We want a palm-sized camera quadcopter for people who'd never buy a serious drone: teenagers and parents, in living rooms and back gardens. It films 720p to a phone and to a microSD card (15 x 11 x 1 mm). The camera comes off by hand, weighs 15 g, and should film ahead or, turned round, behind. The lens tilts by hand, at least 25° down. Kids will want to flip it and fly upside down without the camera. Clip-on propeller guards come later as an extra, so leave somewhere to attach them.

Numbers: 50,000 a year. At most 80 g ready to fly with the camera, inside 160 x 160 mm with the propellers turning, and 60 mm tall. It runs on one 3.7 V lithium cell, because our USB charger handles that; we can put any plug on the charger's lead. Hover on 15 W or less, for 0.11 hours, about six and a half minutes. Batteries get swapped without tools, off the aircraft for charging. Whatever encloses the cell has to be V-0 plastic. It has to take landings at 1 m/s all day; count on 10 N coming down on the body, spread over its feet. Arms and motors get broken, so a repair desk must be able to change one with a screwdriver and a soldering or crimping bench.

It sells at about £100, so aim for £25 in parts and assembly. We're an ordinary toy and gadget firm: our own assembly line and test benches, with outside suppliers for machining, pressing, die casting, moulding in plastic and rubber, tube and wire work, circuit boards, cable sets, printing and packaging.

# The design

**What 80 g asks of four small motors**

I start with hover, because it settles the motor, the cell and the width. My mass budget is 72.3 g: 20 g of motors, a 13.3 g cell, the 15 g camera, and 24 g for everything else. That is 18.1 g of thrust a rotor, or 20 g at the 80 g limit.

Brushless motors would last longer, but each needs a three-phase controller, and four of those don't sit well in a £25 product. I take brushed coreless motors, 8.5 x 20 mm, with the propeller straight on the 1 mm shaft. With a 55 mm two-blade propeller I estimate 0.9 mN m at 22,000 rpm for 18 g. The motor is rated at 1.1 mN m continuous. At 80 g the torque rises to 0.9 x 20 / 18.1 = 1.0 mN m, inside by less than a tenth, so the propeller's real torque has to be measured. The 1.5 mN m peak gives about 29 g, so total thrust is 4 x 29 / 72.3 = 1.6 times the weight.

At 1.2 A, 0.5 ohm and 0.88 mN m/A, a motor needs 0.6 + 2.0 = 2.6 V, so four take 12.6 W. The camera takes 0.4 A x 3.7 V = 1.5 W; lights and flight electronics add about 0.5 W. That makes 14.6 W, or 4 A. A 45 mm propeller at equal efficiency would need 12.6 x 55 / 45 = 15.4 W for the motors alone, over the limit.

Inverted flight means reversing the motors, so each gets its own bridge of four transistors. Diagonal pairs turn the same way.

Rotor axes stand on an 88 mm square, so the discs span 88 + 55 = 143 mm. With the discs almost touching, at 57 mm pitch, they would come within 13 mm of the centre and cut into the canopy. At 88 mm they clear its rim by about 11 mm.

**Where to hang the camera**

The battery and the camera are the two big lumps. Side by side, with the camera ahead of the battery, the stack is lower. But 15 g sitting 47 mm forward moves the balance by 15 x 47 / 72.3 = 10 mm. The front rotors would then carry 22.1 g each and need 1.1 mN m, their whole continuous rating, and the trim would change whenever the camera came off. So I stack them under the hub. From the floor up that is 8.5 mm of clearance, 12.6 of camera, a 10.4 mm battery, two small gaps and 21.1 mm of hub and canopy: 52.9 mm.

The camera hangs on the battery by four pairs of magnets. Four 1.1 mm cones round the battery's magnets take the side loads and bear on seats in the camera; the magnets themselves stay 0.1 mm apart, so a knock doesn't pass through them into the cell. Three spring pins meet one of two rows of pads, one row for each way the camera can face.

The battery slides in from the front on two flanges, held by hooked lugs under the hub. Three blades at the rear connect it. A sprung tongue with a 1.3 mm tooth holds it and should let go at about 12 N. Pack and camera weigh about 34 g, so that is 12 / 0.034 = 353 m/s², or 36 g. A positive latch would survive more, but needs a button.

The cell is 500 mAh at 25C, so it can give 12.5 A against a 10 A peak. It has 0.6 mm left to swell. Tray and lid are V-0 nylon, welded round the rim except where the connector sits.

**Arms that carry wires and landings**

A one-piece moulded frame would be cheapest. To match the stiffness of a 2.5 mm square steel tube with a 0.3 mm wall, though, a solid ABS arm has to be about 6.7 mm square, right under the blades. The tube weighs 0.8 g and takes the motor and light wires inside. I use stainless 304, sawn to 39 mm, drilled and tumbled so that no burr cuts the wires.

In a 10 N landing each foot takes 2.5 N, 74.2 mm from the centre. The hub lets go of the arm at 20.5 mm, so the moment is 2.5 x 53.7 = 134 N mm. The weakest place is the 1 mm locating hole just inside, where the section modulus is about 1.15 mm³. That gives 117 MPa, against roughly 205 for annealed tube. The hole's edge sees about 2.3 times as much, 270 MPa, and yields slightly at first. Its swing of 135 MPa either way stays under the 175 or so that annealed 304 endures at that mean stress. All 10 N on one foot would give about 470 MPa and can bend an annealed arm.

Closed sockets in the hub would need a mould slide for each arm, and the arm's plug wouldn't pass through them. Open channels need no slides, and let a wired, tested arm be laid in from above. A clamp with eight 1.2 mm screws squeezes all four. Its bars and the hub's floor work as a box. Each arm pushes on the clamp with 2.5 x 56.9 / 4.5 = 32 N in that landing. Friction holds in flight; in a hard landing the clamp slips about 0.1 mm until the hub's bosses bear. That adds a little over 1 mm of sag at the feet, with about 8 mm under the camera, even with the lens tilted down.

At the outer end the arm pushes into a nylon pod, and a cone-pointed screw enters its second hole. The pod grips the motor and carries the leg and a split post for the guard. A slotted cage covers the motor's lower end, and its duct takes the wires down to the motor's base and the light.

**Making it 50,000 times**

At this volume moulding pays for every plastic piece. Hub, clamp, canopy and camera case are ABS, for stable size and a good surface. The hub's lugs are formed through windows in its floor, so its mould is a plain two-plate tool, which serves the price. Pods and cages are nylon because they spring over the motor and snap together; they need slides. Propellers are nylon, black in front and red behind. Feet are soft TPE.

I buy the motors, cell, magnets, 720p sensor module, connectors, rod aerial, O-rings and screws. Each arm plug is rated 2.5 A, which is also the most that the flight board lets a starting motor draw. The flight board has a gyro but no compass, which would be useless this close to the magnets.

**Putting it together and mending it**

The flight board goes into the hub first. Each arm is built with its pod, motor, cage, light and foot, crimped to its plug and tested. Four arms go in, then the clamp, the plugs, the canopy and the propellers, pressed on with the motors' bases supported. Battery and camera are built separately. For repair, the canopy pulls off, the four plugs come out, eight screws free the clamp, and one arm lifts out with its plug.

**Against the brief**

- Mass: 72.3 g on the budget against 80 g, not shown until confirmed on scales. The camera's 15 g has no margin: to be tested.
- Width: met, 143 x 143 mm against 160 x 160. Height: met, 52.9 mm over the canopy against 60, though I class it as a nominal 50.
- 15 W: 14.6 W calculated, to be tested. That leaves 0.4 W for losses in the bridges, leads and shunt, which have yet to be worked out; if they take more, the propeller must grow. The motor's ratings are assumed from its class.
- 0.11 h: not shown. On paper it is 0.9 x 0.5 / 4 = 0.1125 h with a tenth left for landing. A 450 mAh cell would be 1.3 g lighter, but gives 0.9 x 0.45 / 4 = 0.101 h, a miss. The margin is thin, and what the cell really gives at 4 A is to be tested. Should it fall short, the pack needs a larger cell.
- 3.7 V cell, off-aircraft charging and tool-free swap: met, with the catch's pull to be tested.
- V-0: material chosen; the grade must hold its rating at the 0.45 mm lap, to be tested. The housing of the connector closes the tray's rear notch, so I buy it in V-0 too.
- 10 N landing: the arms meet it on four feet, in fatigue too; the hub, at an estimated 20 MPa, the clamp and the pods are to be tested, and their fatigue under repeated landings worked out. Friction may leave an arm about 1° off level until it is pressed back.
- Tilt: met, 30° down against 25°, and 10° up. Card slot: met, 11.8 x 2.2 mm for a card of 11 x 1. Guard posts: met, one on each pod.
- 720p to phone and card: the sensor supports it; to be tested with the camera's processor and Wi-Fi.
- Filming either way: met by the two rows of pads. The magnets' hold in hard turns is to be tested.
- Upside-down flight: to be tested, since cambered blades lift less in reverse.
- Arm and motor repair: met, by changing the whole arm with its motor and propeller.
- £25: not costed; parts and assembly have to be priced before release. Brushed motors and the slide-free hub serve it.

One more weakness stays open: heading will drift without a compass. The buyer has still to be asked whether pilots may correct it by hand.

**Loose packs and live blades**

A hard nose-first crash can throw the battery out, at someone or onto a hard floor. A safe hold on the pack is missed, and the catch must become the positive latch after all, button included. A lever on the tongue's end would have to pass through the hub's rim and the canopy's skirt, where a snap bead sits; its room there, and what the cut costs the rim, have to be worked out. There is no power switch, so the propellers could start while fingers push a pack in: the flight board must therefore hold all four motors off until the pilot sends a start command, with or without the camera on.

Neither the latch nor the start lock is in the model that follows. Both hold up release, and so does a test of the start lock; the cell's discharge test comes before the pack's moulds are ordered.

design.py (build123d, millimetres) builds the pieces and their assembly, and ends with product, the parts list, where each made piece names the folder of its shop programs. Its other words: bodies: what moves as one, the first standing still; joins: how the copies of a body hold; joints: a tree, each at 0 in the pose drawn; after: joints that move first; holds_by: the pair that keeps a setting, or hand, or load; stops: copies that meet at the end of a range; cables: drawn only; order: each copy with the way it comes from, and how far; show: about six seconds of the product at work; comes_out: pulls right out; limbs: a latch, tab or flap that bends as part of its piece; yearly: how many are made in a year; spec: the ratings, loads, sizes and flows of such a product; drives: what moves each axis; tools: tool points with their payload; balances: it walks, flies, swims or balances. Part 1 of 2:

FILE: design.py
"""Palm-sized camera quadcopter. The nose points to -y, the aircraft's left is +x."""
from functools import cache
from math import cos, hypot, radians, sin, tan

from build123d import *


# ---------------------------------------------------------------- general
WALL, PACK_WALL, CASE_WALL = 1.0, 0.9, 1.2  # canopy and hub, battery, camera
DRAFT = 1.0
PLAY = 0.2  # between moulded pieces that slide
TIGHT = 0.06  # light press fits in plastic, on the diameter
ARM_TIGHT, ARM_PLAY = 0.05, 0.04  # an arm is a push fit in its nylon pod, and lies free in the hub until it is clamped
LEAD_IN = 0.3
INSIDE_R = 0.25  # inside corners of mouldings
SCREW_D, SCREW_HEAD_D, SCREW_HEAD_H = 1.2, 2.0, 0.7
PILOT_D, CLEAR_D = 0.95, 1.4
BOARD_T, PACK_BOARD_T = 0.8, 0.4
BOTH = (1, -1)
STANDING = (Align.CENTER, Align.CENTER, Align.MIN)
HANGING = (Align.CENTER, Align.CENTER, Align.MAX)

# ---------------------------------------------------------------- axes
ROTOR_PITCH = 88.0
REACH = hypot(ROTOR_PITCH, ROTOR_PITCH) / 2
# corner: bearing of its arm, hand (1 clockwise from above), angle of the blades to the arm
CORNERS = {"front right": (225, 1, 1), "front left": (315, -1, 3), "rear left": (45, 1, -4), "rear right": (135, -1, -2)}
ARM_Z = 35.5
ARM_SIDE, ARM_CORNER = 2.5, 0.35
ARM_WALL, ARM_LENGTH = 0.3, 39.0
ARM_START = 14.0  # from the centre
ARM_HOLE_D, ARM_HOLE_AT = 1.0, 5.0  # in the lower wall, so far from each end: for the hub's peg and the point of the pod's screw
ARM_END = ARM_START + ARM_LENGTH - REACH  # from the motor axis
WIRE_WAY = 1.8  # narrower than the bore of the arm, to keep the wires off its cut edge

# ---------------------------------------------------------------- motor, coreless 8520
MOTOR_D, MOTOR_L, MOTOR_Z = 8.5, 20.0, 16.8
SHAFT_D, SHAFT_PROUD = 1.0, 5.5
MOTOR_SEAT_D = MOTOR_D - 1.5 * TIGHT  # slotted, so that it springs
CAN_WALL, END_CAP_PROUD, END_CAP_H, END_CAP_FLAT = 0.4, 1.0, 2.2, 2.6
STEM_D, STEM_BORE, STEM_Z, BUSH_L = 3.4, 2.6, 5.2, 1.8
FIELD_D, FIELD_L = 6.2, 12.8
CUP_D, CUP_WALL, CUP_Z, CUP_L, CUP_FLOOR = 7.4, 0.45, 4.0, 14.5, 0.8
COMMUTATOR_D, COMMUTATOR_L, BRUSH = 1.8, 2.4, (4.0, 0.15, 0.8)

# ---------------------------------------------------------------- propeller
PROP_D, PROP_Z = 55.0, 39.4
PROP_HUB_D, PROP_HUB_H = 3.6, 3.8
PROP_BORE, PROP_LANDS = SHAFT_D + 0.1, SHAFT_D - 0.09  # the shaft crushes three lands in the bore, which spares the hub
PROP_DEPTH = MOTOR_Z + MOTOR_L + SHAFT_PROUD - PROP_Z  # the end of the shaft stops on the bore's shoulder
PROP_VENT = (0.5, 1.0)  # at the shoulder and at the top
BLADE_EDGE = 0.4
# radius, chord, blade angle, thickness, height of the chord's middle
BLADE = [(1.0, 3.0, 42, 1.0, 1.8), (4.0, 5.0, 30, 0.95, 1.8), (8.0, 6.7, 22, 0.9, 1.8), (13.0, 7.6, 17, 0.85, 1.8),
         (18.5, 7.1, 14, 0.8, 1.9), (23.5, 5.7, 12, 0.75, 2.1), (PROP_D / 2, 4.0, 12, 0.7, 2.3)]

# ---------------------------------------------------------------- pod: x runs outward from the motor axis, z from the floor
POD_D, POD_TOP, POD_BOTTOM, POD_EYE_D = 10.3, 37.6, 28.7, 5.6
NECK_X, NECK_W, NECK_Z, NECK_FLARE_X = -16.6, 4.4, 33.2, -13.0
STEP_X, STEP_Z, RAMP_X = -12.0, 31.7, (-7.6, -4.3)
FLANK_ANGLE = 107  # where the flank leaves the barrel
POST_X, POST_D, POST_SLIT, POST_TIP_Z = -10.1, 2.7, 1.0, 26.5  # snap post of the propeller guard
POST_COLLAR, POST_BARB = (3.3, 0.9), (3.4, 1.2)
ARM_SCREW_X, ARM_SCREW_L, ARM_BOSS_D, ARM_BOSS_Z = ARM_END - ARM_HOLE_AT, 4.5, 2.4, 31.2
SCREW_POINT = 0.35  # a set screw: its cone seats in the arm's hole, and its head stands free
ARM_SCREW_Z = ARM_Z - ARM_SIDE / 2 + SCREW_POINT - (SCREW_D - ARM_HOLE_D) / 2 - ARM_SCREW_L
HOOD_Z = 29.0  # lower edge of the hood over the wires, which stands above the cage's duct
LEG_T, LEG_RIM, LEG_WEB, LEG_RIB, LEG_SPLAY = 2.8, 0.65, 0.9, 0.85, 20
ANKLE, ANKLE_W = (10.8, 4.7), 2.4
LEG_BACK_X = POD_D / 2 + 0.1
LEG_FRONT = [(4.4, 36.1), (9.3, 33.4), (10.3, 31.0), (8.1, 22.5), (7.9, 16.5)]
LEG_CROOK = (LEG_BACK_X, 15.0)
LEG_CATCH = [(4.5, 15.0), (4.5, 15.5), (LEG_BACK_X, 15.5)]  # snaps under the lug of the cage
LEG_RIBS = [(7.0, 30.0, -20), (6.8, 26.1, -12), (6.6, 21.8, -5), (6.6, 17.6, 0), (7.3, 13.8, 8), (8.5, 10.4, 15)]  # x, z, slope
LEG_SOLID_Z = 7.2  # no pockets below
PEG_D, PEG_L, PEG_COLLAR = 1.7, 3.2, (2.1, 0.3)
PEG_BARB = (2.0, 1.0)  # bites into the foot
FOOT_D = 2.9
FOOT_L = (ANKLE[1] - FOOT_D / 2) / cos(radians(LEG_SPLAY)) + FOOT_D / 2 - PEG_COLLAR[1]

# ---------------------------------------------------------------- motor cage, from its underside
CAGE_Z, CAGE_H, CAGE_ROUND, CAGE_FLOOR = 15.0, 10.6, 2.8, 0.7
CAGE_WELL_D = 5.4
CAGE_LUG_W, CAGE_LUG_Z = 2.0, 0.6
VENT_L, VENT_H, VENT_POST, VENT_PITCH, VENT_Z = 2.9, 1.1, 1.8, 2.8, 7.0
DUCT_X, DUCT_W, DUCT_WALL, DUCT_HEEL, DUCT_TOE = -7.3, 4.3, 0.7, 1.7, (-3.0, 0.2)
LED_D, LED_L, LED_BASE = 1.5, 1.3, (1.6, 3.2, 0.5)  # chip LED 1206 with a dome lens

# ---------------------------------------------------------------- canopy and hub, from the hub's underside
HUB_Z = 31.8
CANOPY_A, CANOPY_B, CANOPY_H, CANOPY_SKIRT = 21.0, 25.8, 21.1, 2.4
BEAD, BEAD_H, BEAD_L = 0.25, 0.75, 7.0
NOTCH_W = ARM_SIDE + 2 * PLAY
HUB_GAP = -0.04  # the canopy grips the hub
HUB_FLOOR, HUB_BEVEL, HUB_RIM_H = 1.2, 0.7, 2.2
ARM_AXIS = ARM_Z - HUB_Z
SOCKET_R, SOCKET_W, SOCKET_CORE = (ARM_START - WALL, 20.5), 4.7, (5.0, 2.2, 1.2)  # open channels for the arms
ARM_PEG = (0.95, ARM_WALL)  # stands in the arm's hole
CLAMP_Z, CLAMP_T, CLAMP_GAP = ARM_AXIS + ARM_SIDE / 2, 1.8, 0.1  # the gap lets the screws squeeze the arms
CLAMP_SCREW_R, CLAMP_SCREW_PITCH, CLAMP_SCREW_L = 17.3, 6.0, 5.0  # a screw on each side of an arm
CLAMP_BOSS_D, CLAMP_SPIGOT_H = 2.8, 0.6  # the bosses stand on into the clamp, and take its thrust
CLAMP_SEAT_D = CLAMP_BOSS_D + PLAY
BRACE_AT, BRACE_W = 11.0, 2.4  # the clamp's four bars
FILLER_R = 22.5  # closes the canopy's notch under the arm
FLIGHT_Z, FLIGHT_BOSS_D, FLIGHT_SCREW_L = 2.5, 2.8, 3.0
FLIGHT_SCREWS = [(sx * 8.0, sy * 18.0) for sx in BOTH for sy in BOTH]
FLIGHT_POST_X, FLIGHT_POST_D = 16.0, 1.8
HUB_RIB_AT, HUB_RIB_H = 7.5, FLIGHT_Z - LEAD_IN
LUG_L, LUG_Y, LUG_T, LUG_PLAY = 5.4, 5.6, 1.2, 0.15  # the battery's rails
LUG_LEAD, LUG_RAMP, LUG_FLARE = 2.0, 0.7, 0.6  # the mouth of each lug: its length, and how far it opens down and aside
END_STOP, END_STOP_X = (2.0, 1.4, 2.6), 6.1  # two cheeks behind the battery
TONGUE_W, TONGUE_Y, TONGUE_SLIT, TONGUE_CORNER = 9.0, (-8.5, -22.5), 1.0, 2.2  # battery catch
CATCH_H, CATCH_HOLD, CATCH_LEAD = 1.3, 60, 40  # its tooth: depth, and the angles of holding face and lead-in; it lets go at about 12 N
CATCH_PRELOAD = 0.1  # the tooth stays sprung against the lid, and presses the pack on its stops

# ---------------------------------------------------------------- flight board
FLIGHT_HALF_W, FLIGHT_NOSE, FLIGHT_TAIL = 18.2, (8.6, -20.5), (5.0, 23.2)
FLIGHT_SHOULDERS = [(FLIGHT_HALF_W, 7.0), (17.2, 8.3), (12.2, 8.3), (10.2, 6.3), (6.3, 10.2), (8.3, 12.2), (8.3, 15.2), (10.0, 16.9), (10.0, 19.1)]
PIN_PITCH, PIN_HOLE_D = 1.25, 0.5  # wire-to-board connector of 1.25 mm pitch
ARM_SOCKET, ARM_SOCKET_AT, ARM_PLUG_PROUD = (3.2, 6.75, 4.2), (15.2, 3.75), 1.5
HEADER, HEADER_Y, BLADE_PITCH, HEADER_HOLE_D = (8.0, 2.2, 6.0), 21.7, 2.5, 1.0
CONTACT_BLADE = (0.4, 3.3, 1.6)
RADIO_PAD, RADIO_HOLE_D = (5.2, -18.8), 0.6

# ---------------------------------------------------------------- battery, from its underside
BATTERY_W, BATTERY_L, BATTERY_H = 25.6, 41.0, 10.4
BATTERY_Z = HUB_Z - PLAY - BATTERY_H
TRAY_H = BATTERY_H - PACK_WALL
LAP_H, SEAM_GAP = 0.6, 0.15  # half lap between tray and lid; its gap is the seam that shows
WELD_SHEAR = 0.2  # the lap is a shear joint: tray and lid are moulded with this interference, half on each, and it melts
RAIL_W, RAIL_Y, RAIL_RAMP = 1.1, (-9.0, 17.0), 0.45  # flanges of the lid, which run in the hub's lugs
BLADE_SLOT, BLADE_FLARE = (2.2, 3.4), (0.7, 1.1)  # height and depth; how far its mouth opens to each side, and over what length
CELL, CELL_Y, CELL_GUARD = (23.4, 34.5, 7.9), -2.15, (22.0, 1.5, 5.8)  # size 782334 at its largest, and its protection circuit; 0.6 is left to swell
TAPE = (21.0, 33.0, 0.1)
RECEPTACLE = (9.0, 3.8, TRAY_H - LAP_H - PACK_WALL)
RECEPTACLE_Y = (BATTERY_L - RECEPTACLE[1]) / 2
MAGNET_D, MAGNET_H, MAGNET_FLANGE, MAGNET_PLAY = 6.0, 2.0, (7.0, 0.7), 0.1  # stepped: they go in from inside, and can't come out
MAGNETS = [(sx * 5.8, sy * 11.8) for sx in BOTH for sy in BOTH]
STUD_D, STUD_H, STUD_ANGLE = 7.9, MAGNET_H - PACK_WALL, 30  # cones round the magnets, which locate the camera and lift it as it slides off
PAD_PITCH, PAD_ROW, PAD, PAD_RAMP = 3.0, 3.2, (2.2, 2.6), 0.3  # contacts for the camera
PACK_BOARD_W, PACK_BOARD_Y, PACK_NECK, PACK_GUSSET, PACK_ISLAND = 23.0, (16.0, 19.4), 3.0, 2.7, (10.6, 12.4)
CELL_LEAD_AT, CELL_TAB_T = (6.0, 17.9), 0.2  # flat tabs, 2.5 wide

# ---------------------------------------------------------------- camera, from the middle of its seam
SEAM_Z, CAMERA_HALF_H = 14.8, 6.3
CAMERA_HALF_W, CAMERA_NOSE, CAMERA_TAIL = 13.5, -28.7, 24.0
CREASE_Y, NOSE_TAPER, TAIL_CHAMFER = -17.4, 19, 3.8
# height from the seam, and how far sides, nose and tail have drawn in there
CAMERA_ROWS = [(0, 0, 0, 0), (1.6, 0.08, 0.25, 0.12), (3.1, 0.35, 1.1, 0.55), (4.4, 1.0, 2.6, 1.5), (5.5, 1.85, 4.9, 2.7), (CAMERA_HALF_H, 2.6, 7.4, 3.8)]
ROOM_ROWS = [(0, 1.25, 10.1, 1.25), (1.5, 1.35, 10.15, 1.4), (2.9, 1.6, 10.2, 1.85), (4.1, 2.25, 10.25, 2.85), (CAMERA_HALF_H - CASE_WALL, 3.1, 10.3, 4.0)]
CHEEK_GAP, BROW_Y, BROW_Z, BULKHEAD_Y = 0.25, -23.0, 4.6, -19.8
LIGHT_NOTCH = (3.4, 1.2)  # in the brow, for the two status lights
CHEEK_CORE = (9.9, -21.0, 2.2, 3.8)  # x, y, diameter, depth
CASE_SCREWS = [(sx * 10.4, y) for sx in BOTH for y in (-14.4, 16.5)]
CASE_SCREW_L, CASE_BOSS_D, CASE_WELL_D, CASE_SEAT = 5.0, 3.2, 2.7, 1.2
CASE_RIBS = (11.0, 6.0, 1.2)  # inner face, length over a pair, height
CARD_SLOT, NAIL_NOTCH = (11.8, 2.2), (7.0, 3.8)  # for a microSD card, 11 x 1 mm, and a fingernail
AERIAL_SLOT, LINK_SLOT = (-17.0, 1.6, 0.74), (-8.0, 5.0, 1.1)  # y, length, height; the first pinches the aerial's lead
ROD_X, ROD_Z, ROD_Y, ROD_D, ROD_TIP_D = -16.1, -2.5, (-12.0, 15.0, 23.0), 3.2, 2.5  # rod aerial along the right side
CLIP_Y, CLIP_L, CLIP_MOUTH, CLIP_T, CLIP_NOSE = 11.5, 5.0, 2.9, 1.05, 1.4  # two straight jaws hold the rod
CAMERA_BOARD_W, CAMERA_BOARD_Y = 24.0, (-17.9, 22.5)
POGO_D, POGO_BASE, POGO_TIP = 1.5, (2.0, 0.5), (1.0, 1.6)
POGO_L, POGO_STROKE = BATTERY_Z + PACK_WALL - PACK_BOARD_T - SEAM_Z, 0.6

# ---------------------------------------------------------------- lens head, from its pivot
PIVOT_Y, TILT_UP, TILT_DOWN = -24.4, 10, 30
HEAD_W, HEAD_H, HEAD_DEPTH = 14.6, 8.6, 3.6
BEZEL_D, BEZEL_L, APERTURE_D, APERTURE_RING = 8.4, 2.4, 2.4, (3.6, 0.4)
TRUNNION_D, TRUNNION_L = 2.2, 2.2
RING_BORE, RING_CORD, RING_SEAT = 2.0, 1.0, (3.7, 1.3)  # O-ring 2 x 1; its seat's diameter and depth
STOP_X, STOP_W, STOP_T, STOP_R = 4.8, 3.2, 1.3, 6.0
STOP_LAND = 1.3  # so much of each lug bears on its ramp in the case's top
FLEX_SLOT, FLEX_SLOT_Z = (4.6, 1.0), 0.8  # the 13-way tail of 0.3 mm pitch is 4.2 wide, and runs between the stops
LENS_HOLDER, LENS_BARREL = (5.5, 3.3, 5.5), (5.0, 2.3)  # module with a 1/9 inch sensor
LENS_RIB_H, LENS_PLAY = 1.8, 0.06  # two ribs keep the holder level


# ================================================================ motor
def ring(outer, inner, z, height):
    with BuildPart() as part:
        with BuildSketch(Plane.XY.offset(z)):
            Circle(outer / 2)
            Circle(inner / 2, mode=Mode.SUBTRACT)
        extrude(amount=height)
    return part.part


def make_motor_can():
    """Drawn steel shell with the central tube that carries magnet and bushes."""
    with BuildPart() as can:
        add(ring(MOTOR_D, MOTOR_D - 2 * CAN_WALL, END_CAP_PROUD, MOTOR_L - END_CAP_PROUD))
        add(ring(MOTOR_D, STEM_BORE, MOTOR_L - CAN_WALL, CAN_WALL))
        add(ring(STEM_D, STEM_BORE, STEM_Z, MOTOR_L - STEM_Z))
        fillet(can.edges().filter_by(GeomType.CIRCLE).group_by(Axis.Z)[-1].sort_by(SortBy.RADIUS)[-1], LEAD_IN)
    return can.part


def make_motor_magnet():
    return ring(FIELD_D, STEM_D, STEM_Z, FIELD_L)


def make_motor_bush():
    return ring(STEM_BORE, SHAFT_D + 0.04, 0, BUSH_L)


def make_motor_end_cap():
    """Takes the shaft's end load; the leads leave at the flat."""
    with BuildPart() as cap:
        Cylinder(MOTOR_D / 2 - CAN_WALL, END_CAP_H, align=STANDING)
        with Locations((0, 0, END_CAP_PROUD)):
            Cylinder(COMMUTATOR_D / 2 + LEAD_IN, END_CAP_H, align=STANDING, mode=Mode.SUBTRACT)
        with Locations((-END_CAP_FLAT, 0, 0)):
            Box(MOTOR_D, MOTOR_D, END_CAP_PROUD, align=(Align.MAX, Align.CENTER, Align.MIN), mode=Mode.SUBTRACT)
    return cap.part


def make_motor_brush():
    with BuildPart() as brush:
        with Locations((-COMMUTATOR_D / 2, COMMUTATOR_D / 2, END_CAP_H)):
            Box(*BRUSH, align=Align.MIN)
    return brush.part


def make_motor_shaft():
    with BuildPart() as shaft:
        with Locations((0, 0, END_CAP_PROUD)):
            Cylinder(SHAFT_D / 2, MOTOR_L + SHAFT_PROUD - END_CAP_PROUD, align=STANDING)
        chamfer(shaft.edges().filter_by(GeomType.CIRCLE), 0.1)
    return shaft.part


def make_motor_winding():
    """Self-supporting copper cup with its commutator."""
    with BuildPart() as cup:
        add(ring(CUP_D, CUP_D - 2 * CUP_WALL, CUP_Z, CUP_L))
        add(ring(CUP_D, SHAFT_D, CUP_Z, CUP_FLOOR))
        add(ring(COMMUTATOR_D, SHAFT_D, CUP_Z - COMMUTATOR_L, COMMUTATOR_L))
    return cup.part


# ================================================================ propellers
def blade_plane(radius, angle, height):
    """The plane of a blade section: x along the chord toward the trailing edge."""
    return Plane((radius, 0, height), x_dir=(0, cos(radians(angle)), -sin(radians(angle))), z_dir=(1, 0, 0))


@cache
def make_propeller_cw():
    with BuildPart() as blade:
        for radius, chord, angle, thickness, height in BLADE:
            with BuildSketch(blade_plane(radius, angle, height)):
                with BuildLine():
                    half, edge = chord / 2, BLADE_EDGE / 2
                    Polyline((-half, edge), (-half, -edge), (half, -edge), (half, edge))
                    ThreePointArc((half, edge), (0, thickness - edge), (-half, edge))
                make_face()
        loft()
    with BuildPart() as propeller:
        Cylinder(PROP_HUB_D / 2, PROP_HUB_H, align=STANDING)
        fillet(propeller.edges().sort_by(Axis.Z)[-1], 0.5)
        with PolarLocations(0, 2):
            add(blade.part)
        with BuildSketch():
            Circle(PROP_BORE / 2)
            RegularPolygon(PROP_LANDS / 2, 3, major_radius=False, mode=Mode.INTERSECT)
        extrude(amount=PROP_DEPTH, mode=Mode.SUBTRACT)
        with Locations((0, 0, PROP_DEPTH)):
            Cone(PROP_VENT[0] / 2, PROP_VENT[1] / 2, PROP_HUB_H - PROP_DEPTH, align=STANDING, mode=Mode.SUBTRACT)
        Cone(SHAFT_D / 2 + LEAD_IN / 2, 0, SHAFT_D, align=STANDING, mode=Mode.SUBTRACT)
    return propeller.part


@cache
def make_propeller_ccw():
    with BuildPart() as propeller:
        add(make_propeller_cw())
        mirror(about=Plane.XZ, mode=Mode.REPLACE)
    return propeller.part


# ================================================================ arm, pod, cage and foot
def make_arm():
    with BuildPart() as arm:
        with BuildSketch(Plane.YZ):
            RectangleRounded(ARM_SIDE, ARM_SIDE, ARM_CORNER)
            RectangleRounded(ARM_SIDE - 2 * ARM_WALL, ARM_SIDE - 2 * ARM_WALL, ARM_CORNER - ARM_WALL, mode=Mode.SUBTRACT)
        extrude(amount=ARM_LENGTH)
        with Locations((ARM_HOLE_AT, 0), (ARM_LENGTH - ARM_HOLE_AT, 0)):
            Cylinder(ARM_HOLE_D / 2, ARM_SIDE, align=HANGING, mode=Mode.SUBTRACT)
    return arm.part


def arm_seat(depth, way):
    """The square seat of an arm, from its mouth along +x, with a lead-in, and the way for the wires behind its shoulder."""
    side = ARM_SIDE - ARM_TIGHT
    with BuildPart() as seat:
        with BuildSketch(Plane.YZ):
            Rectangle(side + 2 * LEAD_IN, side + 2 * LEAD_IN)
        extrude(amount=LEAD_IN, taper=45)
        Box(depth, side, side, align=(Align.MIN, Align.CENTER, Align.CENTER))
        Box(depth + way, WIRE_WAY, WIRE_WAY, align=(Align.MIN, Align.CENTER, Align.CENTER))
    return seat.part


ANKLE_PLACE = Location((ANKLE[0], 0, ANKLE[1]), (0, 180 - LEG_SPLAY, 0))  # +z points down the leg
DUCT_INSIDE = (DUCT_X + DUCT_WALL, DUCT_W - 2 * DUCT_WALL)


def leg_outline():
    across = Vector(cos(radians(LEG_SPLAY)), sin(radians(LEG_SPLAY))) * (ANKLE_W / 2)
    corners = [*LEG_FRONT, Vector(ANKLE) + across, Vector(ANKLE) - across, LEG_CROOK, (LEG_BACK_X, POD_BOTTOM), (LEG_FRONT[0][0], POD_BOTTOM)]
    with BuildSketch() as outline:
        with BuildLine():
            FilletPolyline(corners, radius=[0, 2, 2, 20, 8, 0, 0, 0, 0, 0], close=True)
        make_face()
    return outline.sketch


def leg_pockets():
    with BuildSketch() as pockets:
        add(leg_outline())
        offset(amount=-LEG_RIM, kind=Kind.INTERSECTION)
        with Locations((LEG_BACK_X + LEG_RIM, LEG_CROOK[1])):
            Rectangle(POD_D, POD_TOP, align=(Align.MAX, Align.MIN), mode=Mode.SUBTRACT)
        with Locations((ANKLE[0], LEG_SOLID_Z + LEG_RIB / 2)):
            Rectangle(POD_D, POD_D, rotation=LEG_SPLAY, align=(Align.CENTER, Align.MAX), mode=Mode.SUBTRACT)
        for x, z, slope in LEG_RIBS:
            with Locations((x, z)):
                Rectangle(POD_D, LEG_RIB, rotation=slope, mode=Mode.SUBTRACT)
        offset(amount=-LEAD_IN, kind=Kind.INTERSECTION)
        offset(amount=LEAD_IN)
    return pockets.sketch


def pod_room():
    """Motor seat, the eye over it and the way for the wires beside the can."""
    seat, top = MOTOR_SEAT_D / 2, MOTOR_Z + MOTOR_L
    with BuildPart() as room:
        with BuildSketch(Plane.XZ):
            Polygon((0, POD_BOTTOM), (seat + LEAD_IN / 2, POD_BOTTOM), (seat, POD_BOTTOM + LEAD_IN), (seat, top), (POD_EYE_D / 2, top), (POD_EYE_D / 2, POD_TOP), (0, POD_TOP))
        revolve(axis=Axis.Z)
        with BuildSketch(Plane.XY.offset(POD_BOTTOM)):
            Rectangle(-DUCT_INSIDE[0], DUCT_INSIDE[1], align=(Align.MAX, Align.CENTER))
        extrude(amount=ARM_Z + WIRE_WAY / 2 - POD_BOTTOM, taper=DRAFT / 2)
    return room.part


def guard_post():
    """Split snap pin. Each barb is the shank's own circle set outward, so that the pinched pin is no wider than its shank."""
    r, collar, barb, proud = POST_D / 2, STEP_Z - POST_COLLAR[1], POST_TIP_Z + POST_BARB[1], (POST_BARB[0] - POST_D) / 2
    with BuildPart() as tip:
        with BuildSketch(Plane.XZ):
            Polygon((0, POST_TIP_Z), (r - proud - 0.1, POST_TIP_Z), (r, barb - LEAD_IN), (r, barb), (r - proud - 0.05, barb + PLAY), (0, barb + PLAY))
        revolve(axis=Axis.Z)
    with BuildPart() as post:
        with BuildSketch(Plane.XZ):
            Polygon((0, barb - PLAY), (r, barb - PLAY), (r, collar), (POST_COLLAR[0] / 2, collar), (POST_COLLAR[0] / 2, NECK_Z), (0, NECK_Z))
        revolve(axis=Axis.Z)
        with GridLocations(2 * proud, 0, 2, 1):
            add(tip.part)
        with BuildSketch(Plane.XZ):
            with Locations((0, POST_TIP_Z)):
                SlotOverall(2 * (collar - LEAD_IN - POST_TIP_Z), POST_SLIT, rotation=90)
        extrude(amount=POST_D, both=True, mode=Mode.SUBTRACT)
    return post.part


@cache
def make_pod():
    """Motor holder with the arm socket, the guard's snap post and the leg."""
    r, turn = POD_D / 2, radians(FLANK_ANGLE)
    with BuildPart() as leg:
        with BuildSketch(Plane.XZ):
            add(leg_outline())
        extrude(amount=LEG_T / 2, both=True)
        front = [e for e in leg.edges() if abs(abs(e.center().Y) - LEG_T / 2) < 1e-6 and e.center().X > LEG_BACK_X + 0.1 and e.center().Z > ANKLE[1] + 1]
        fillet(front, 0.4)
        with BuildSketch(Plane.XZ):
            Polygon(*LEG_CATCH[::-1], (LEG_CROOK[0] + LEG_WEB, LEG_CROOK[1] - 2 * LEG_WEB), (LEG_CROOK[0] + LEG_RIM, LEG_CROOK[1]))
        extrude(amount=LEG_T / 2 - 0.4, both=True)
        for side in BOTH:
            with BuildSketch(Plane.XZ.offset(side * LEG_WEB / 2)):
                add(leg_pockets())
            extrude(amount=side * LEG_T, mode=Mode.SUBTRACT)
        with Locations(ANKLE_PLACE):
            Cylinder(PEG_COLLAR[0] / 2, PEG_COLLAR[1], align=STANDING)
            Cylinder(PEG_D / 2, PEG_L, align=STANDING)
        chamfer(leg.faces().sort_by(Axis.Z)[0].edges(), LEAD_IN)
        with Locations(ANKLE_PLACE * Pos(0, 0, PEG_L / 2)):
            Cone(PEG_BARB[0] / 2, PEG_D / 2 - 0.05, PEG_BARB[1], align=STANDING)
    with BuildPart() as pod:
        with BuildSketch(Plane.XY.offset(POD_BOTTOM - 1)):
            with BuildLine():
                barrel = CenterArc((0, 0), r, 0, FLANK_ANGLE)
                flank = Spline(barrel @ 1, (NECK_FLARE_X, NECK_W / 2), tangents=[(-sin(turn), cos(turn)), (-1, 0)])
                Polyline(flank @ 1, (NECK_X, NECK_W / 2), (NECK_X, 0))
                mirror(about=Plane.XZ)
            make_face()
        extrude(amount=POD_TOP - POD_BOTTOM + 2)
        with BuildSketch(Plane.XZ) as side_view:
            Polygon((NECK_X - 1, POD_TOP), (NECK_X - 1, NECK_Z), (STEP_X, NECK_Z), (STEP_X + LEAD_IN, STEP_Z), (RAMP_X[0], STEP_Z), (RAMP_X[1], POD_BOTTOM), (POD_D, POD_BOTTOM), (POD_D, POD_TOP))
        extrude(amount=POD_D, both=True, taper=0.6, mode=Mode.INTERSECT)
        fillet([e for e in pod.edges() if e.bounding_box().min.Z > POD_TOP - 0.1 and abs(e.center().Y) > 0.5 and e.center().X > NECK_X + 0.1], 0.4)
        add(leg.part)
        with BuildSketch(Plane.XY.offset(HOOD_Z)):
            with Locations((DUCT_X, 0)):
                RectangleRounded(-DUCT_X, DUCT_W, 0.5, align=(Align.MIN, Align.CENTER))
        extrude(amount=NECK_Z - HOOD_Z)
        with Locations((POST_X, 0)):
            add(guard_post())
        with Locations((ARM_SCREW_X, 0, ARM_BOSS_Z)):
            Cylinder(ARM_BOSS_D / 2, NECK_Z - ARM_BOSS_Z + LEAD_IN, align=STANDING)
            Cylinder(PILOT_D / 2, ARM_Z - ARM_BOSS_Z, align=STANDING, mode=Mode.SUBTRACT)
        add(pod_room(), mode=Mode.SUBTRACT)
        with Locations((NECK_X, 0, ARM_Z)):
            add(arm_seat(ARM_END - NECK_X, DUCT_INSIDE[0] - ARM_END + WALL), mode=Mode.SUBTRACT)
    return pod.part


def cage_room():
    """Seat of the motor, the well and hole for the light, and the wire duct."""
    seat, ledge = MOTOR_SEAT_D / 2, MOTOR_Z - CAGE_Z
    with BuildPart() as room:
        with BuildSketch(Plane.XZ):
            Polygon((0, 0), ((LED_D - TIGHT) / 2, 0), ((LED_D - TIGHT) / 2, CAGE_FLOOR), (CAGE_WELL_D / 2 - LEAD_IN, CAGE_FLOOR), (CAGE_WELL_D / 2 + LEAD_IN, ledge),
                    (seat, ledge), (seat, CAGE_H - LEAD_IN), (seat + LEAD_IN / 2, CAGE_H), (0, CAGE_H))
        revolve(axis=Axis.Z)
        with BuildSketch(Plane.XY.offset(CAGE_H)):
            Rectangle(-DUCT_INSIDE[0], DUCT_INSIDE[1], align=(Align.MAX, Align.CENTER))
        shaft = extrude(amount=-CAGE_H, taper=DRAFT / 2, mode=Mode.PRIVATE)
        with BuildSketch(Plane.XZ):
            floor = DUCT_TOE[1] + DUCT_WALL
            Polygon((DUCT_X, CAGE_H), (DUCT_X, DUCT_HEEL + DUCT_WALL + 0.1), (DUCT_TOE[0], floor), (0, floor), (0, CAGE_H))
        add(shaft & extrude(amount=DUCT_W, both=True, mode=Mode.PRIVATE))
    return room.part


@cache
def make_cage():
    with BuildPart() as duct:
        with BuildSketch(Plane.XZ) as side_view:
            Polygon((DUCT_TOE[0], CAGE_H), (DUCT_X, CAGE_H), (DUCT_X, DUCT_HEEL), DUCT_TOE)
            fillet(side_view.vertices().group_by(Axis.X)[0].sort_by(Axis.Y)[0], 1.0)
        extrude(amount=DUCT_W / 2, both=True)
        fillet([e for e in duct.edges().filter_by(Axis.Z) if e.center().X < DUCT_TOE[0] - 1], 0.5)
    with BuildPart() as cage:
        Cylinder(POD_D / 2, CAGE_H, align=STANDING)
        fillet(cage.edges().sort_by(Axis.Z)[0], CAGE_ROUND)
        add(duct.part)
        with Locations((0, 0, CAGE_LUG_Z)):
            Box(POD_D / 2 - 0.1, CAGE_LUG_W, CAGE_ROUND - CAGE_LUG_Z, align=(Align.MIN, Align.CENTER, Align.MIN))
        with BuildSketch(Plane.XZ):
            for way, length in ((-1, VENT_L), (1, POD_D)):  # the outer vents run through behind the leg
                with Locations((way * (VENT_POST + length) / 2, VENT_Z)), GridLocations(0, VENT_PITCH, 1, 2):
                    SlotOverall(length, VENT_H)
        extrude(amount=POD_D, both=True, mode=Mode.SUBTRACT)
        add(cage_room(), mode=Mode.SUBTRACT)
    return cage.part


@cache
def make_foot():
    with BuildPart() as foot:
        with BuildSketch(Plane.XZ):
            with BuildLine():
                bore, depth, r = (PEG_D - TIGHT * 1.5) / 2, PEG_L - PEG_COLLAR[1] + PLAY, FOOT_D / 2
                Polyline((0, FOOT_L), (0, depth), (bore, depth), (bore, PLAY), (bore + 0.1, 0), (r - PLAY, 0), (r, PLAY), (r, FOOT_L - r))
                RadiusArc((r, FOOT_L - r), (0, FOOT_L), -r)
            make_face()
        revolve(axis=Axis.Z)
    return foot.part


def make_light():
    """Its lens shines down; its base stands on z = 0, with a terminal at each end."""
    with BuildPart() as light:
        Cylinder(LED_D / 2, LED_L, align=HANGING)
        fillet(light.edges().sort_by(Axis.Z)[0], LED_L - CAGE_FLOOR)
        Box(*LED_BASE, align=STANDING)
    return light.part


def make_screw(length, point=PLAY):
    """Pan-head screw for plastics; the head bears on z = 0."""
    with BuildPart() as screw:
        Cylinder(SCREW_HEAD_D / 2, SCREW_HEAD_H, align=STANDING)
        fillet(screw.edges().sort_by(Axis.Z)[-1], SCREW_HEAD_H / 2)
        Cylinder(SCREW_D / 2, length, align=HANGING)
        chamfer(screw.edges().sort_by(Axis.Z)[0], point)
        with Locations((0, 0, SCREW_HEAD_H)), PolarLocations(0, 2, angular_range=180):
            Box(SCREW_D, LEAD_IN, SCREW_HEAD_H / 2, align=HANGING, mode=Mode.SUBTRACT)
    return screw.part


# ================================================================ canopy and hub
def dome(inset):
    """The canopy's body, so much inside its skin."""
    a, b = CANOPY_A - inset, CANOPY_B - inset
    waist = a - CANOPY_SKIRT * tan(radians(DRAFT))
    with BuildPart() as body:
        with BuildSketch(Plane.XZ):
            with BuildLine():
                Polyline((0, CANOPY_H - inset), (0, 0), (a, 0), (waist, CANOPY_SKIRT))
                EllipticalCenterArc((0, CANOPY_SKIRT), waist, CANOPY_H - CANOPY_SKIRT - inset)
            make_face()
        revolve(axis=Axis.Z)
        scale(by=(1, b / a, 1), about=(0, 0, 0))
    return body.part


def rim_oval(inset, z=0):
    with BuildSketch(Plane.XY.offset(z)) as oval:
        Ellipse(CANOPY_A - inset, CANOPY_B - inset)
    return oval.sketch


def canopy_notches():
    top, flare = ARM_AXIS + NOTCH_W / 2, NOTCH_W * tan(radians(4 * DRAFT))
    with BuildPart() as notch:
        with BuildSketch(Plane.YZ.offset(SOCKET_R[1] - WALL)) as outline:
            Polygon((-NOTCH_W / 2 - flare, -1), (NOTCH_W / 2 + flare, -1), (NOTCH_W / 2, top), (-NOTCH_W / 2, top))
            fillet(outline.vertices().group_by(Axis.Y)[-1], ARM_CORNER + PLAY)
        extrude(amount=CANOPY_B - SOCKET_R[1])
    with BuildPart() as notches:
        with PolarLocations(0, 4, start_angle=45):
            add(notch.part)
    return notches.part


@cache
def make_canopy():
    with BuildPart() as beads:  # snap under the hub's bevelled edge; ramped both ways, so that a hand pulls the canopy off
        loft([rim_oval(WALL / 2), rim_oval(WALL / 2, HUB_BEVEL + PLAY)])
        loft([rim_oval(WALL + 0.05), rim_oval(WALL + BEAD, BEAD_H / 3), rim_oval(WALL + BEAD, BEAD_H / 2), rim_oval(WALL - PLAY, HUB_BEVEL + PLAY)], ruled=True, mode=Mode.SUBTRACT)
        with BuildSketch():
            Rectangle(BEAD_L, 3 * CANOPY_B)
            Rectangle(3 * CANOPY_A, BEAD_L)
        extrude(amount=CANOPY_SKIRT, mode=Mode.INTERSECT)
    with BuildPart() as canopy:
        add(dome(0))
        add(dome(WALL), mode=Mode.SUBTRACT)
        add(beads.part)
        add(canopy_notches(), mode=Mode.SUBTRACT)
    return canopy.part


LUG_X = (BATTERY_W / 2 + PLAY, BATTERY_W / 2 + RAIL_W + LUG_PLAY)  # edge of the lip, and face of the wall
LUG_DROP = PLAY + PACK_WALL + 0.05  # the lips lie under the lid's flanges
LUG_PLACES = [(0, way * LUG_Y - LUG_L / 2) for way in BOTH]
CATCH_Y = -BATTERY_L / 2 + PLAY / tan(radians(CATCH_HOLD)) + CATCH_PRELOAD
SOCKET_H = CLAMP_Z - CLAMP_GAP
HEADER_WINDOW_Y = (HEADER_Y - HEADER[1] / 2 - CONTACT_BLADE[1] - PLAY, HEADER_Y + HEADER[1] / 2 + 0.05)


def lug_windows():
    """The way of the battery's flanges through the lugs, with flared mouths, and the openings above through which the mould forms it."""
    (lip, wall), front, back = LUG_X, -PLAY, LUG_L + PLAY
    with BuildPart() as window:
        with BuildSketch(Plane.XY.offset(-LUG_DROP - LUG_T)):
            Polygon((lip - 0.1, front), (wall + LUG_FLARE, front), (wall + LUG_FLARE, 0), (wall, LUG_LEAD), (wall, back), (lip - 0.1, back))
        extrude(amount=LUG_DROP + LUG_T + HUB_FLOOR, taper=-DRAFT)
        with BuildSketch(Plane.YZ):
            Polygon((-LUG_L, HUB_FLOOR), (-LUG_L, -LUG_DROP - LUG_RAMP), (0, -LUG_DROP - LUG_RAMP), (LUG_LEAD, -LUG_DROP), (2 * LUG_L, -LUG_DROP), (2 * LUG_L, HUB_FLOOR))
        extrude(amount=CANOPY_A, mode=Mode.INTERSECT)
    with BuildPart() as windows:
        with Locations(LUG_PLACES):
            add(window.part)
        mirror(about=Plane.YZ)
    return windows.part


def socket_cores():
    with BuildPart() as cores:
        with BuildSketch():
            with PolarLocations(sum(SOCKET_R) / 2, 4, start_angle=45):
                RectangleRounded(*SOCKET_CORE[:2], 0.5)
        extrude(amount=SOCKET_CORE[2], taper=2 * DRAFT)
    return cores.part


def hub_ribs():
    """A cross from socket to socket, and a square round the middle, whose front side backs the root of the tongue."""
    with BuildPart() as ribs:
        with BuildSketch(Plane.XY.offset(HUB_BEVEL)):
            Rectangle(2 * HUB_RIB_AT + WALL, 2 * HUB_RIB_AT + WALL)
            Rectangle(2 * HUB_RIB_AT - WALL, 2 * HUB_RIB_AT - WALL, mode=Mode.SUBTRACT)
            with PolarLocations(0, 2, start_angle=45, angular_range=180):
                Rectangle(2 * ARM_START, WALL)
        extrude(amount=HUB_RIB_H - HUB_BEVEL)
    return ribs.part


def clamp_screws():
    """Both screws of the arm that lies along x."""
    return [(CLAMP_SCREW_R, side * CLAMP_SCREW_PITCH / 2) for side in BOTH]


def hub_socket():
    """Open channel for an arm, with a peg, a shoulder that is notched for the wires, and a boss on each side."""
    half, floor = (ARM_SIDE + ARM_PLAY) / 2, ARM_AXIS - ARM_SIDE / 2
    with BuildPart() as socket:
        with BuildSketch(Plane.XY.offset(HUB_BEVEL)):
            with Locations((sum(SOCKET_R) / 2, 0)):
                RectangleRounded(SOCKET_R[1] - SOCKET_R[0], SOCKET_W, 0.4)
        extrude(amount=SOCKET_H - HUB_BEVEL, taper=DRAFT)
        with Locations([(x, y, HUB_BEVEL) for x, y in clamp_screws()]):
            Cone(CLAMP_BOSS_D / 2 + 0.07, CLAMP_BOSS_D / 2, SOCKET_H + CLAMP_SPIGOT_H - HUB_BEVEL, align=STANDING)
        chamfer(socket.edges().group_by(Axis.Z)[-1], 0.15)
        with Locations((SOCKET_R[1] - WALL, 0, 0)):
            Box(FILLER_R - SOCKET_R[1] + WALL, NOTCH_W - PLAY, HUB_RIM_H, align=(Align.MIN, Align.CENTER, Align.MIN))
        with BuildSketch(Plane.YZ.offset(ARM_START)):
            flank = [(half, floor), (half + 0.03, SOCKET_H - LEAD_IN), (half + LEAD_IN, SOCKET_H)]
            Polygon(*flank, *[(-y, z) for y, z in flank[::-1]])
        extrude(amount=SOCKET_R[1] - ARM_START, mode=Mode.SUBTRACT)
        with Locations((ARM_START, 0, ARM_AXIS - WIRE_WAY / 2)):
            Box(4 * WALL, WIRE_WAY, ARM_SIDE, align=STANDING, mode=Mode.SUBTRACT)
        with Locations((ARM_START + ARM_HOLE_AT, 0, floor)):
            Cone(ARM_PEG[0] / 2, ARM_PEG[0] / 2 - 0.05, ARM_PEG[1], align=STANDING)
        with Locations([(x, y, HUB_FLOOR) for x, y in clamp_screws()]):
            Cylinder(PILOT_D / 2, CLAMP_SCREW_L, align=STANDING, mode=Mode.SUBTRACT)
    return socket.part


def tongue_plan(grow=0):
    with BuildSketch() as plan:
        with Locations((0, TONGUE_Y[0])):
            Rectangle(TONGUE_W + 2 * grow, TONGUE_Y[0] - TONGUE_Y[1] + grow, align=(Align.CENTER, Align.MAX))
        fillet(plan.vertices().group_by(Axis.Y)[0], TONGUE_CORNER + grow)
    return plan.sketch


def catch_tooth():
    crest = CATCH_Y - CATCH_H / tan(radians(CATCH_HOLD))
    nose = CATCH_H - (crest - 0.1 - TONGUE_Y[1]) * tan(radians(CATCH_LEAD))
    with BuildPart() as tooth:
        with BuildSketch(Plane.YZ):
            Polygon((TONGUE_Y[1], 0), (TONGUE_Y[1], -nose), (crest - 0.1, -CATCH_H), (crest, -CATCH_H), (CATCH_Y, 0))
        extrude(amount=TONGUE_W / 2 - TONGUE_CORNER, both=True)
    return tooth.part


@cache
def make_hub():
    """Ribbed floor with four arm channels and the board's bosses on top, and the battery's rails, stops and catch below."""
    edge = WALL + HUB_GAP
    with BuildPart() as hub:
        loft([rim_oval(edge + HUB_BEVEL), rim_oval(edge, HUB_BEVEL), rim_oval(edge + 0.15, HUB_RIM_H)], ruled=True)
        loft([rim_oval(edge + WALL + 0.25, HUB_FLOOR), rim_oval(edge + WALL + 0.2, HUB_RIM_H)], mode=Mode.SUBTRACT)
        fillet(hub.edges().filter_by_position(Axis.Z, HUB_FLOOR - 0.05, HUB_FLOOR + 0.05), INSIDE_R)
        with PolarLocations(0, 4, start_angle=45):
            add(hub_socket())
        add(hub_ribs())
        add(socket_cores(), mode=Mode.SUBTRACT)
        with Locations(FLIGHT_SCREWS):
            Cylinder(FLIGHT_BOSS_D / 2, FLIGHT_Z, align=STANDING)
            Cylinder(PILOT_D / 2, FLIGHT_Z, align=STANDING, mode=Mode.SUBTRACT)
        with GridLocations(2 * FLIGHT_POST_X, 0, 2, 1):
            Cylinder(FLIGHT_POST_D / 2, FLIGHT_Z, align=STANDING)
        with GridLocations(sum(LUG_X) + LUG_T, 2 * LUG_Y, 2, 2):
            Box(LUG_X[1] - LUG_X[0] + LUG_T, LUG_L, LUG_DROP + LUG_T, align=HANGING)
        add(lug_windows(), mode=Mode.SUBTRACT)
        with Locations((0, BATTERY_L / 2)), GridLocations(2 * END_STOP_X, 0, 2, 1):
            Box(*END_STOP, align=(Align.CENTER, Align.MIN, Align.MAX))
        with BuildSketch():
            add(tongue_plan(TONGUE_SLIT))
            add(tongue_plan(), mode=Mode.SUBTRACT)
            with Locations((0, HEADER_WINDOW_Y[0])):
                Rectangle(HEADER[0] + PLAY, HEADER_WINDOW_Y[1] - HEADER_WINDOW_Y[0], align=(Align.CENTER, Align.MIN))
        extrude(amount=HUB_RIM_H, mode=Mode.SUBTRACT)
        add(catch_tooth())
    return hub.part


@cache
def make_arm_clamp():
    """Squeezes the four arms into their channels. Its bars are the top chord of the hub, whose floor is the bottom one."""
    with BuildPart() as clamp:
        with BuildSketch():
            Rectangle(2 * BRACE_AT + BRACE_W, 2 * BRACE_AT + BRACE_W)
            Rectangle(2 * BRACE_AT - BRACE_W, 2 * BRACE_AT - BRACE_W, mode=Mode.SUBTRACT)
            with PolarLocations(sum(SOCKET_R) / 2, 4, start_angle=45):
                RectangleRounded(SOCKET_R[1] - SOCKET_R[0], SOCKET_W - PLAY, 0.6)
            with PolarLocations(CLAMP_SCREW_R, 4, start_angle=45):
                SlotCenterToCenter(CLAMP_SCREW_PITCH, CLAMP_SEAT_D + 2 * PACK_WALL, rotation=90)
            offset(amount=WALL)
            offset(amount=-WALL)
        extrude(amount=CLAMP_T)
        with PolarLocations(0, 4, start_angle=45):
            with Locations(clamp_screws()):
                Cylinder(CLAMP_SEAT_D / 2, CLAMP_SPIGOT_H, align=STANDING, mode=Mode.SUBTRACT)
                Hole(CLEAR_D / 2)
            with Locations((SOCKET_R[0], 0)):  # keeps the wires off the arm's upper edge
                Box(ARM_START - SOCKET_R[0] - PLAY, WIRE_WAY - 2 * PLAY, (ARM_SIDE - WIRE_WAY) / 2, align=(Align.MIN, Align.CENTER, Align.MAX))
    return clamp.part


# ================================================================ flight board and its connectors
ARM_SOCKETS = {name: (ARM_SOCKET_AT[0] * (1 if cos(radians(bearing)) > 0 else -1), ARM_SOCKET_AT[1] * (1 if sin(radians(bearing)) > 0 else -1))
               for name, (bearing, _, _) in CORNERS.items()}


def flight_outline():
    left = [FLIGHT_NOSE, *[(x, -y) for x, y in FLIGHT_SHOULDERS[::-1]], *FLIGHT_SHOULDERS, FLIGHT_TAIL]
    with BuildSketch() as outline:
        Polygon(*left, *[(-x, y) for x, y in left[::-1]])
        fillet(outline.vertices(), 0.8)
    return outline.sketch


def make_flight_board():
    with BuildPart() as board:
        extrude(flight_outline(), BOARD_T)
        with Locations(FLIGHT_SCREWS):
            Hole(CLEAR_D / 2)
        with Locations(list(ARM_SOCKETS.values())), GridLocations(0, PIN_PITCH, 1, 4):
            Hole(PIN_HOLE_D / 2)
        with Locations((0, HEADER_Y)), GridLocations(BLADE_PITCH, 0, 3, 1):
            Hole(HEADER_HOLE_D / 2)
        with Locations(RADIO_PAD):
            Hole(RADIO_HOLE_D / 2)
    return board.part


def plug_nose(grip):
    """The part of an arm plug that lies in its socket, with the key rib."""
    with BuildPart() as nose:
        with Locations((0, 0, WALL)):
            Box(ARM_SOCKET[0] - WALL, ARM_SOCKET[1] - WALL + grip, ARM_SOCKET[2] - WALL, align=STANDING)
            Box(ARM_SOCKET[0] / 2, PIN_PITCH, ARM_SOCKET[2] - WALL, align=(Align.MIN, Align.CENTER, Align.MIN))
    return nose.part


def make_arm_socket():
    with BuildPart() as socket:
        Box(*ARM_SOCKET, align=STANDING)
        add(plug_nose(0), mode=Mode.SUBTRACT)
        with GridLocations(0, PIN_PITCH, 1, 4):
            Cylinder(PIN_HOLE_D / 2 - 0.05, 2 * BOARD_T, align=HANGING)
    return socket.part

def make_arm_plug():
    with BuildPart() as plug:
        add(plug_nose(TIGHT))
        with Locations((0, 0, ARM_SOCKET[2])):
            Box(ARM_SOCKET[0], ARM_SOCKET[1], ARM_PLUG_PROUD, align=STANDING)
    return plug.part


def make_battery_header():
    """Hangs under the flight board; its three blades point forward."""
    with BuildPart() as header:
        Box(*HEADER, align=HANGING)
        with GridLocations(BLADE_PITCH, 0, 3, 1):
            Cylinder(HEADER_HOLE_D / 2 - 0.1, 2 * BOARD_T, align=STANDING)
        with Locations((0, -HEADER[1] / 2, -HEADER[2])), GridLocations(BLADE_PITCH, 0, 3, 1):
            Box(*CONTACT_BLADE, align=(Align.CENTER, Align.MAX, Align.MIN))
    return header.part


# ================================================================ battery
def tray_room():
    with BuildPart() as room:
        with BuildSketch(Plane.XY.offset(TRAY_H)):
            RectangleRounded(BATTERY_W - 2 * PACK_WALL, BATTERY_L - 2 * PACK_WALL, INSIDE_R)
        extrude(amount=PACK_WALL - TRAY_H, taper=DRAFT / 2)
        fillet(room.edges().group_by(Axis.Z)[0], 0.15)
    return room.part


def stepped_disc(play=0):
    """A magnet, or with play its seat; the small face lies on z = 0."""
    with BuildPart() as disc:
        Cylinder((MAGNET_D + play) / 2, MAGNET_H, align=STANDING)
        with Locations((0, 0, MAGNET_H)):
            Cylinder((MAGNET_FLANGE[0] + play) / 2, MAGNET_FLANGE[1], align=HANGING)
    return disc.part


def studs(play=0):
    """The four cones under the battery, standing on their tips."""
    with BuildPart() as cones:
        with Locations(MAGNETS):
            Cone((STUD_D + play) / 2, (STUD_D + play) / 2 + STUD_H * tan(radians(STUD_ANGLE)), STUD_H, align=STANDING)
    return cones.part


def pack_outline():
    """A bar for cell and receptacle, a neck between the magnets, and an island for the camera's pads."""
    (bar, rear), neck, x, y = PACK_BOARD_Y, PACK_NECK / 2, PACK_ISLAND[0] / 2, PACK_ISLAND[1] / 2
    left = [(x, -y), (x, y), (neck, y), (neck, bar - PACK_GUSSET), (neck + PACK_GUSSET, bar), (PACK_BOARD_W / 2, bar), (PACK_BOARD_W / 2, rear)]
    with BuildSketch() as outline:
        Polygon(*left, *[(-u, v) for u, v in left[::-1]])
        fillet(outline.vertices(), 0.8)
    return outline.sketch


def tray_pockets():
    """Seats of the magnets, the bed of the board, and the notch for the receptacle."""
    with BuildPart() as pockets:
        with Locations([(x, y, -STUD_H) for x, y in MAGNETS]):
            add(stepped_disc(MAGNET_PLAY))
        with BuildSketch(Plane.XY.offset(PACK_WALL - PACK_BOARD_T)):
            add(pack_outline())
            offset(amount=0.08)
        extrude(amount=2 * PACK_BOARD_T)
        with Locations((0, BATTERY_L / 2, PACK_WALL)):
            Box(RECEPTACLE[0] + 0.1, 4 * PACK_WALL, TRAY_H - PACK_WALL, align=STANDING)
    return pockets.part


def pad_windows():
    """One for each row of pads, with ramps for the camera's pins."""
    with BuildPart() as windows:
        with BuildSketch():
            with GridLocations(0, 2 * PAD_ROW, 1, 2):
                RectangleRounded(2 * PAD_PITCH + PAD[0] + 2 * PAD_RAMP, PAD[1] + 2 * PAD_RAMP, 2 * PAD_RAMP)
        extrude(amount=PAD_RAMP, taper=45)
        extrude(windows.faces().group_by(Axis.Z)[-1], PACK_WALL - PACK_BOARD_T - PAD_RAMP)
    return windows.part


@cache
def make_battery_tray(melt=0):
    """As welded, or with melt as moulded."""
    with BuildPart() as tray:
        with BuildSketch(Plane.XY.offset(TRAY_H - LAP_H)):
            RectangleRounded(BATTERY_W, BATTERY_L, 0.5)
        extrude(amount=LAP_H - TRAY_H, taper=DRAFT / 2)
        fillet(tray.edges().group_by(Axis.Z)[0], LEAD_IN)
        with BuildSketch(Plane.XY.offset(TRAY_H)):
            RectangleRounded(BATTERY_W - PACK_WALL + 2 * melt, BATTERY_L - PACK_WALL + 2 * melt, INSIDE_R + melt)
        extrude(amount=-LAP_H)
        if melt:
            chamfer(tray.edges().group_by(Axis.Z)[-1], INSIDE_R)  # centres the lid, and starts the weld
        add(tray_room(), mode=Mode.SUBTRACT)
        with Locations((0, 0, -STUD_H)):
            add(studs())
        add(tray_pockets(), mode=Mode.SUBTRACT)
        add(pad_windows(), mode=Mode.SUBTRACT)
    return tray.part


@cache
def make_battery_lid(melt=0):
    """Its rim laps the tray all round, and its two flanges are the pack's rails; their rear ends are ramped. As welded, or with melt as moulded."""
    x, (front, back) = BATTERY_W / 2, RAIL_Y
    with BuildPart() as rails:
        with BuildSketch():
            side = [(x - LEAD_IN, front - RAIL_W), (x + RAIL_W, front), (x + RAIL_W, back - LUG_LEAD), (x + LEAD_IN, back), (x - LEAD_IN, back)]
            Polygon(*side, *[(-u, v) for u, v in side[::-1]])
        extrude(amount=PACK_WALL)
        chamfer(rails.edges().group_by(Axis.Y)[-1].sort_by(Axis.Z)[0], RAIL_RAMP, LUG_LEAD, reference=rails.faces().sort_by(Axis.Y)[-1])
    with BuildPart() as lid:
        with BuildSketch(Plane.XY.offset(PACK_WALL)):
            RectangleRounded(BATTERY_W, BATTERY_L, 0.5)
        extrude(amount=SEAM_GAP - LAP_H - PACK_WALL)
        with BuildSketch():
            RectangleRounded(BATTERY_W - PACK_WALL - 2 * melt, BATTERY_L - PACK_WALL - 2 * melt, INSIDE_R - melt)
        extrude(amount=-LAP_H, mode=Mode.SUBTRACT)
        add(rails.part)
        with BuildSketch(Plane.YZ):  # lifts the catch as the pack goes in
            with Locations((BATTERY_L / 2, PACK_WALL)):
                Polygon((0, 0), (-2 * LEAD_IN, 0), (0, -LEAD_IN - 0.1))
        extrude(amount=x, both=True, mode=Mode.SUBTRACT)
    return lid.part


def make_battery_board():
    with BuildPart() as board:
        extrude(pack_outline(), PACK_BOARD_T)
    return board.part


def make_battery_receptacle():
    """Its slots are drawn a little narrower than the blades, as its spring contacts grip them."""
    half, face = CONTACT_BLADE[0] / 2 - 0.01, RECEPTACLE[1] / 2
    with BuildPart() as receptacle:
        Box(*RECEPTACLE, align=STANDING)
        with BuildSketch(Plane.XY.offset(RECEPTACLE[2])):
            with GridLocations(BLADE_PITCH, 0, 3, 1):
                flank = [(half, face - BLADE_SLOT[1]), (half, face - BLADE_FLARE[1]), (half + BLADE_FLARE[0], face)]
                Polygon(*flank, *[(-x, y) for x, y in flank[::-1]])
        extrude(amount=-BLADE_SLOT[0], mode=Mode.SUBTRACT)
    return receptacle.part


def make_cell():
    with BuildPart() as cell:
        Box(*CELL, align=STANDING)
        fillet(cell.edges().filter_by(Axis.Y), 1.2)
        with Locations((0, CELL[1] / 2, CELL[2] / 2)):
            Box(*CELL_GUARD, align=(Align.CENTER, Align.MIN, Align.CENTER))
    return cell.part


def make_cell_tape():
    with BuildPart() as tape:
        Box(*TAPE, align=STANDING)
    return tape.part


def make_magnet():
    with BuildPart() as magnet:
        add(stepped_disc())
        chamfer(magnet.edges().group_by(Axis.Z)[0] + magnet.edges().group_by(Axis.Z)[-1], 0.15)
    return magnet.part


# ================================================================ camera
def camera_body(rows, side, corner):
    """One half of the camera's body, lofted through its plan at each height."""
    with BuildPart() as body:
        for height, flank, nose, tail in rows:
            x, front, back = CAMERA_HALF_W - flank, CAMERA_NOSE + nose, CAMERA_TAIL - tail
            left = [(x - (CREASE_Y - front) * tan(radians(NOSE_TAPER)), front), (x, CREASE_Y), (x, back - TAIL_CHAMFER), (x - TAIL_CHAMFER, back)]
            with BuildSketch(Plane.XY.offset(side * height)):
                with BuildLine():
                    FilletPolyline(*left, *[(-u, v) for u, v in left[::-1]], radius=corner, close=True)
                make_face()
        loft()
    return body.part


def stop_height(angle):
    """How far from the seam the bulkhead ends, where the head's lugs meet it at that tilt."""
    a, back = radians(angle), CAMERA_NOSE + ROOM_ROWS[0][2] - PIVOT_Y
    if STOP_R * cos(a) - STOP_T / 2 * sin(a) < back:
        return STOP_R * sin(a) + STOP_T / 2 * cos(a)
    return back * tan(a) + STOP_T / 2 / cos(a)


def nose_opening(side):
    """The gap between the cheeks, open above and below ahead of the brow."""
    width = HEAD_W + 2 * CHEEK_GAP
    with BuildPart() as opening:
        with BuildSketch():
            with Locations((0, BULKHEAD_Y)):
                Rectangle(width + PLAY, 2 * HEAD_H, align=(Align.CENTER, Align.MAX))
        extrude(amount=side * (CAMERA_HALF_H + 1), taper=DRAFT)
        with Locations((0, BROW_Y, side * BROW_Z)):
            Box(2 * width, HEAD_H, HEAD_H, align=(Align.CENTER, Align.MIN, Align.MIN if side > 0 else Align.MAX), mode=Mode.SUBTRACT)
    return opening.part


def camera_room(side):
    """The inside of a case half, less its screw bosses."""
    upper = side > 0
    boss = CASE_BOSS_D if upper else CASE_WELL_D + 2 * CASE_WALL
    with BuildPart() as room:
        add(camera_body(ROOM_ROWS, side, 0.6))
        fillet(room.edges().group_by(Axis.Z)[-1 if upper else 0], 2 * INSIDE_R)
        with BuildSketch(Plane.XY.offset(0 if upper else -BOARD_T)):
            for x, y in CASE_SCREWS:
                with Locations((x + (CASE_BOSS_D if x > 0 else -CASE_BOSS_D), y)):
                    SlotCenterToCenter(2 * CASE_BOSS_D, boss)
        extrude(amount=side * CAMERA_HALF_H, taper=-DRAFT, mode=Mode.SUBTRACT)
    return room.part


def camera_half(side):
    """What both halves of the case share: shell, cheeks, half bearings and the bulkhead that stops the head."""
    with BuildPart() as half:
        add(camera_body(CAMERA_ROWS, side, 1.6))
        add(camera_room(side), mode=Mode.SUBTRACT)
        add(nose_opening(side), mode=Mode.SUBTRACT)
        with Locations((0, BULKHEAD_Y)):
            Box(HEAD_W - CASE_WALL, 3 * CASE_WALL, 2 * stop_height(TILT_DOWN if side > 0 else TILT_UP), mode=Mode.SUBTRACT)
        with Locations((0, PIVOT_Y)):
            Cylinder((TRUNNION_D + PLAY) / 2, HEAD_W + 2 * TRUNNION_L + PLAY, rotation=(0, 90, 0), mode=Mode.SUBTRACT)
            Cylinder(RING_SEAT[0] / 2, HEAD_W + 2 * RING_SEAT[1], rotation=(0, 90, 0), mode=Mode.SUBTRACT)
        with BuildSketch():
            with Locations((0, CHEEK_CORE[1])), GridLocations(2 * CHEEK_CORE[0], 0, 2, 1):
                Circle(CHEEK_CORE[2] / 2)
        extrude(amount=side * CHEEK_CORE[3], taper=8, mode=Mode.SUBTRACT)
    return half.part


STUD_SEAT_Z = BATTERY_Z - STUD_H - SEAM_Z
CAMERA_MAGNET_Z = STUD_SEAT_Z - MAGNET_PLAY  # the studs bear on their seats, so that no knock goes through the magnets into the cell


def stud_seats():
    with BuildPart() as seats:
        with Locations((0, 0, STUD_SEAT_Z)):
            add(studs(PLAY))
    return seats.part
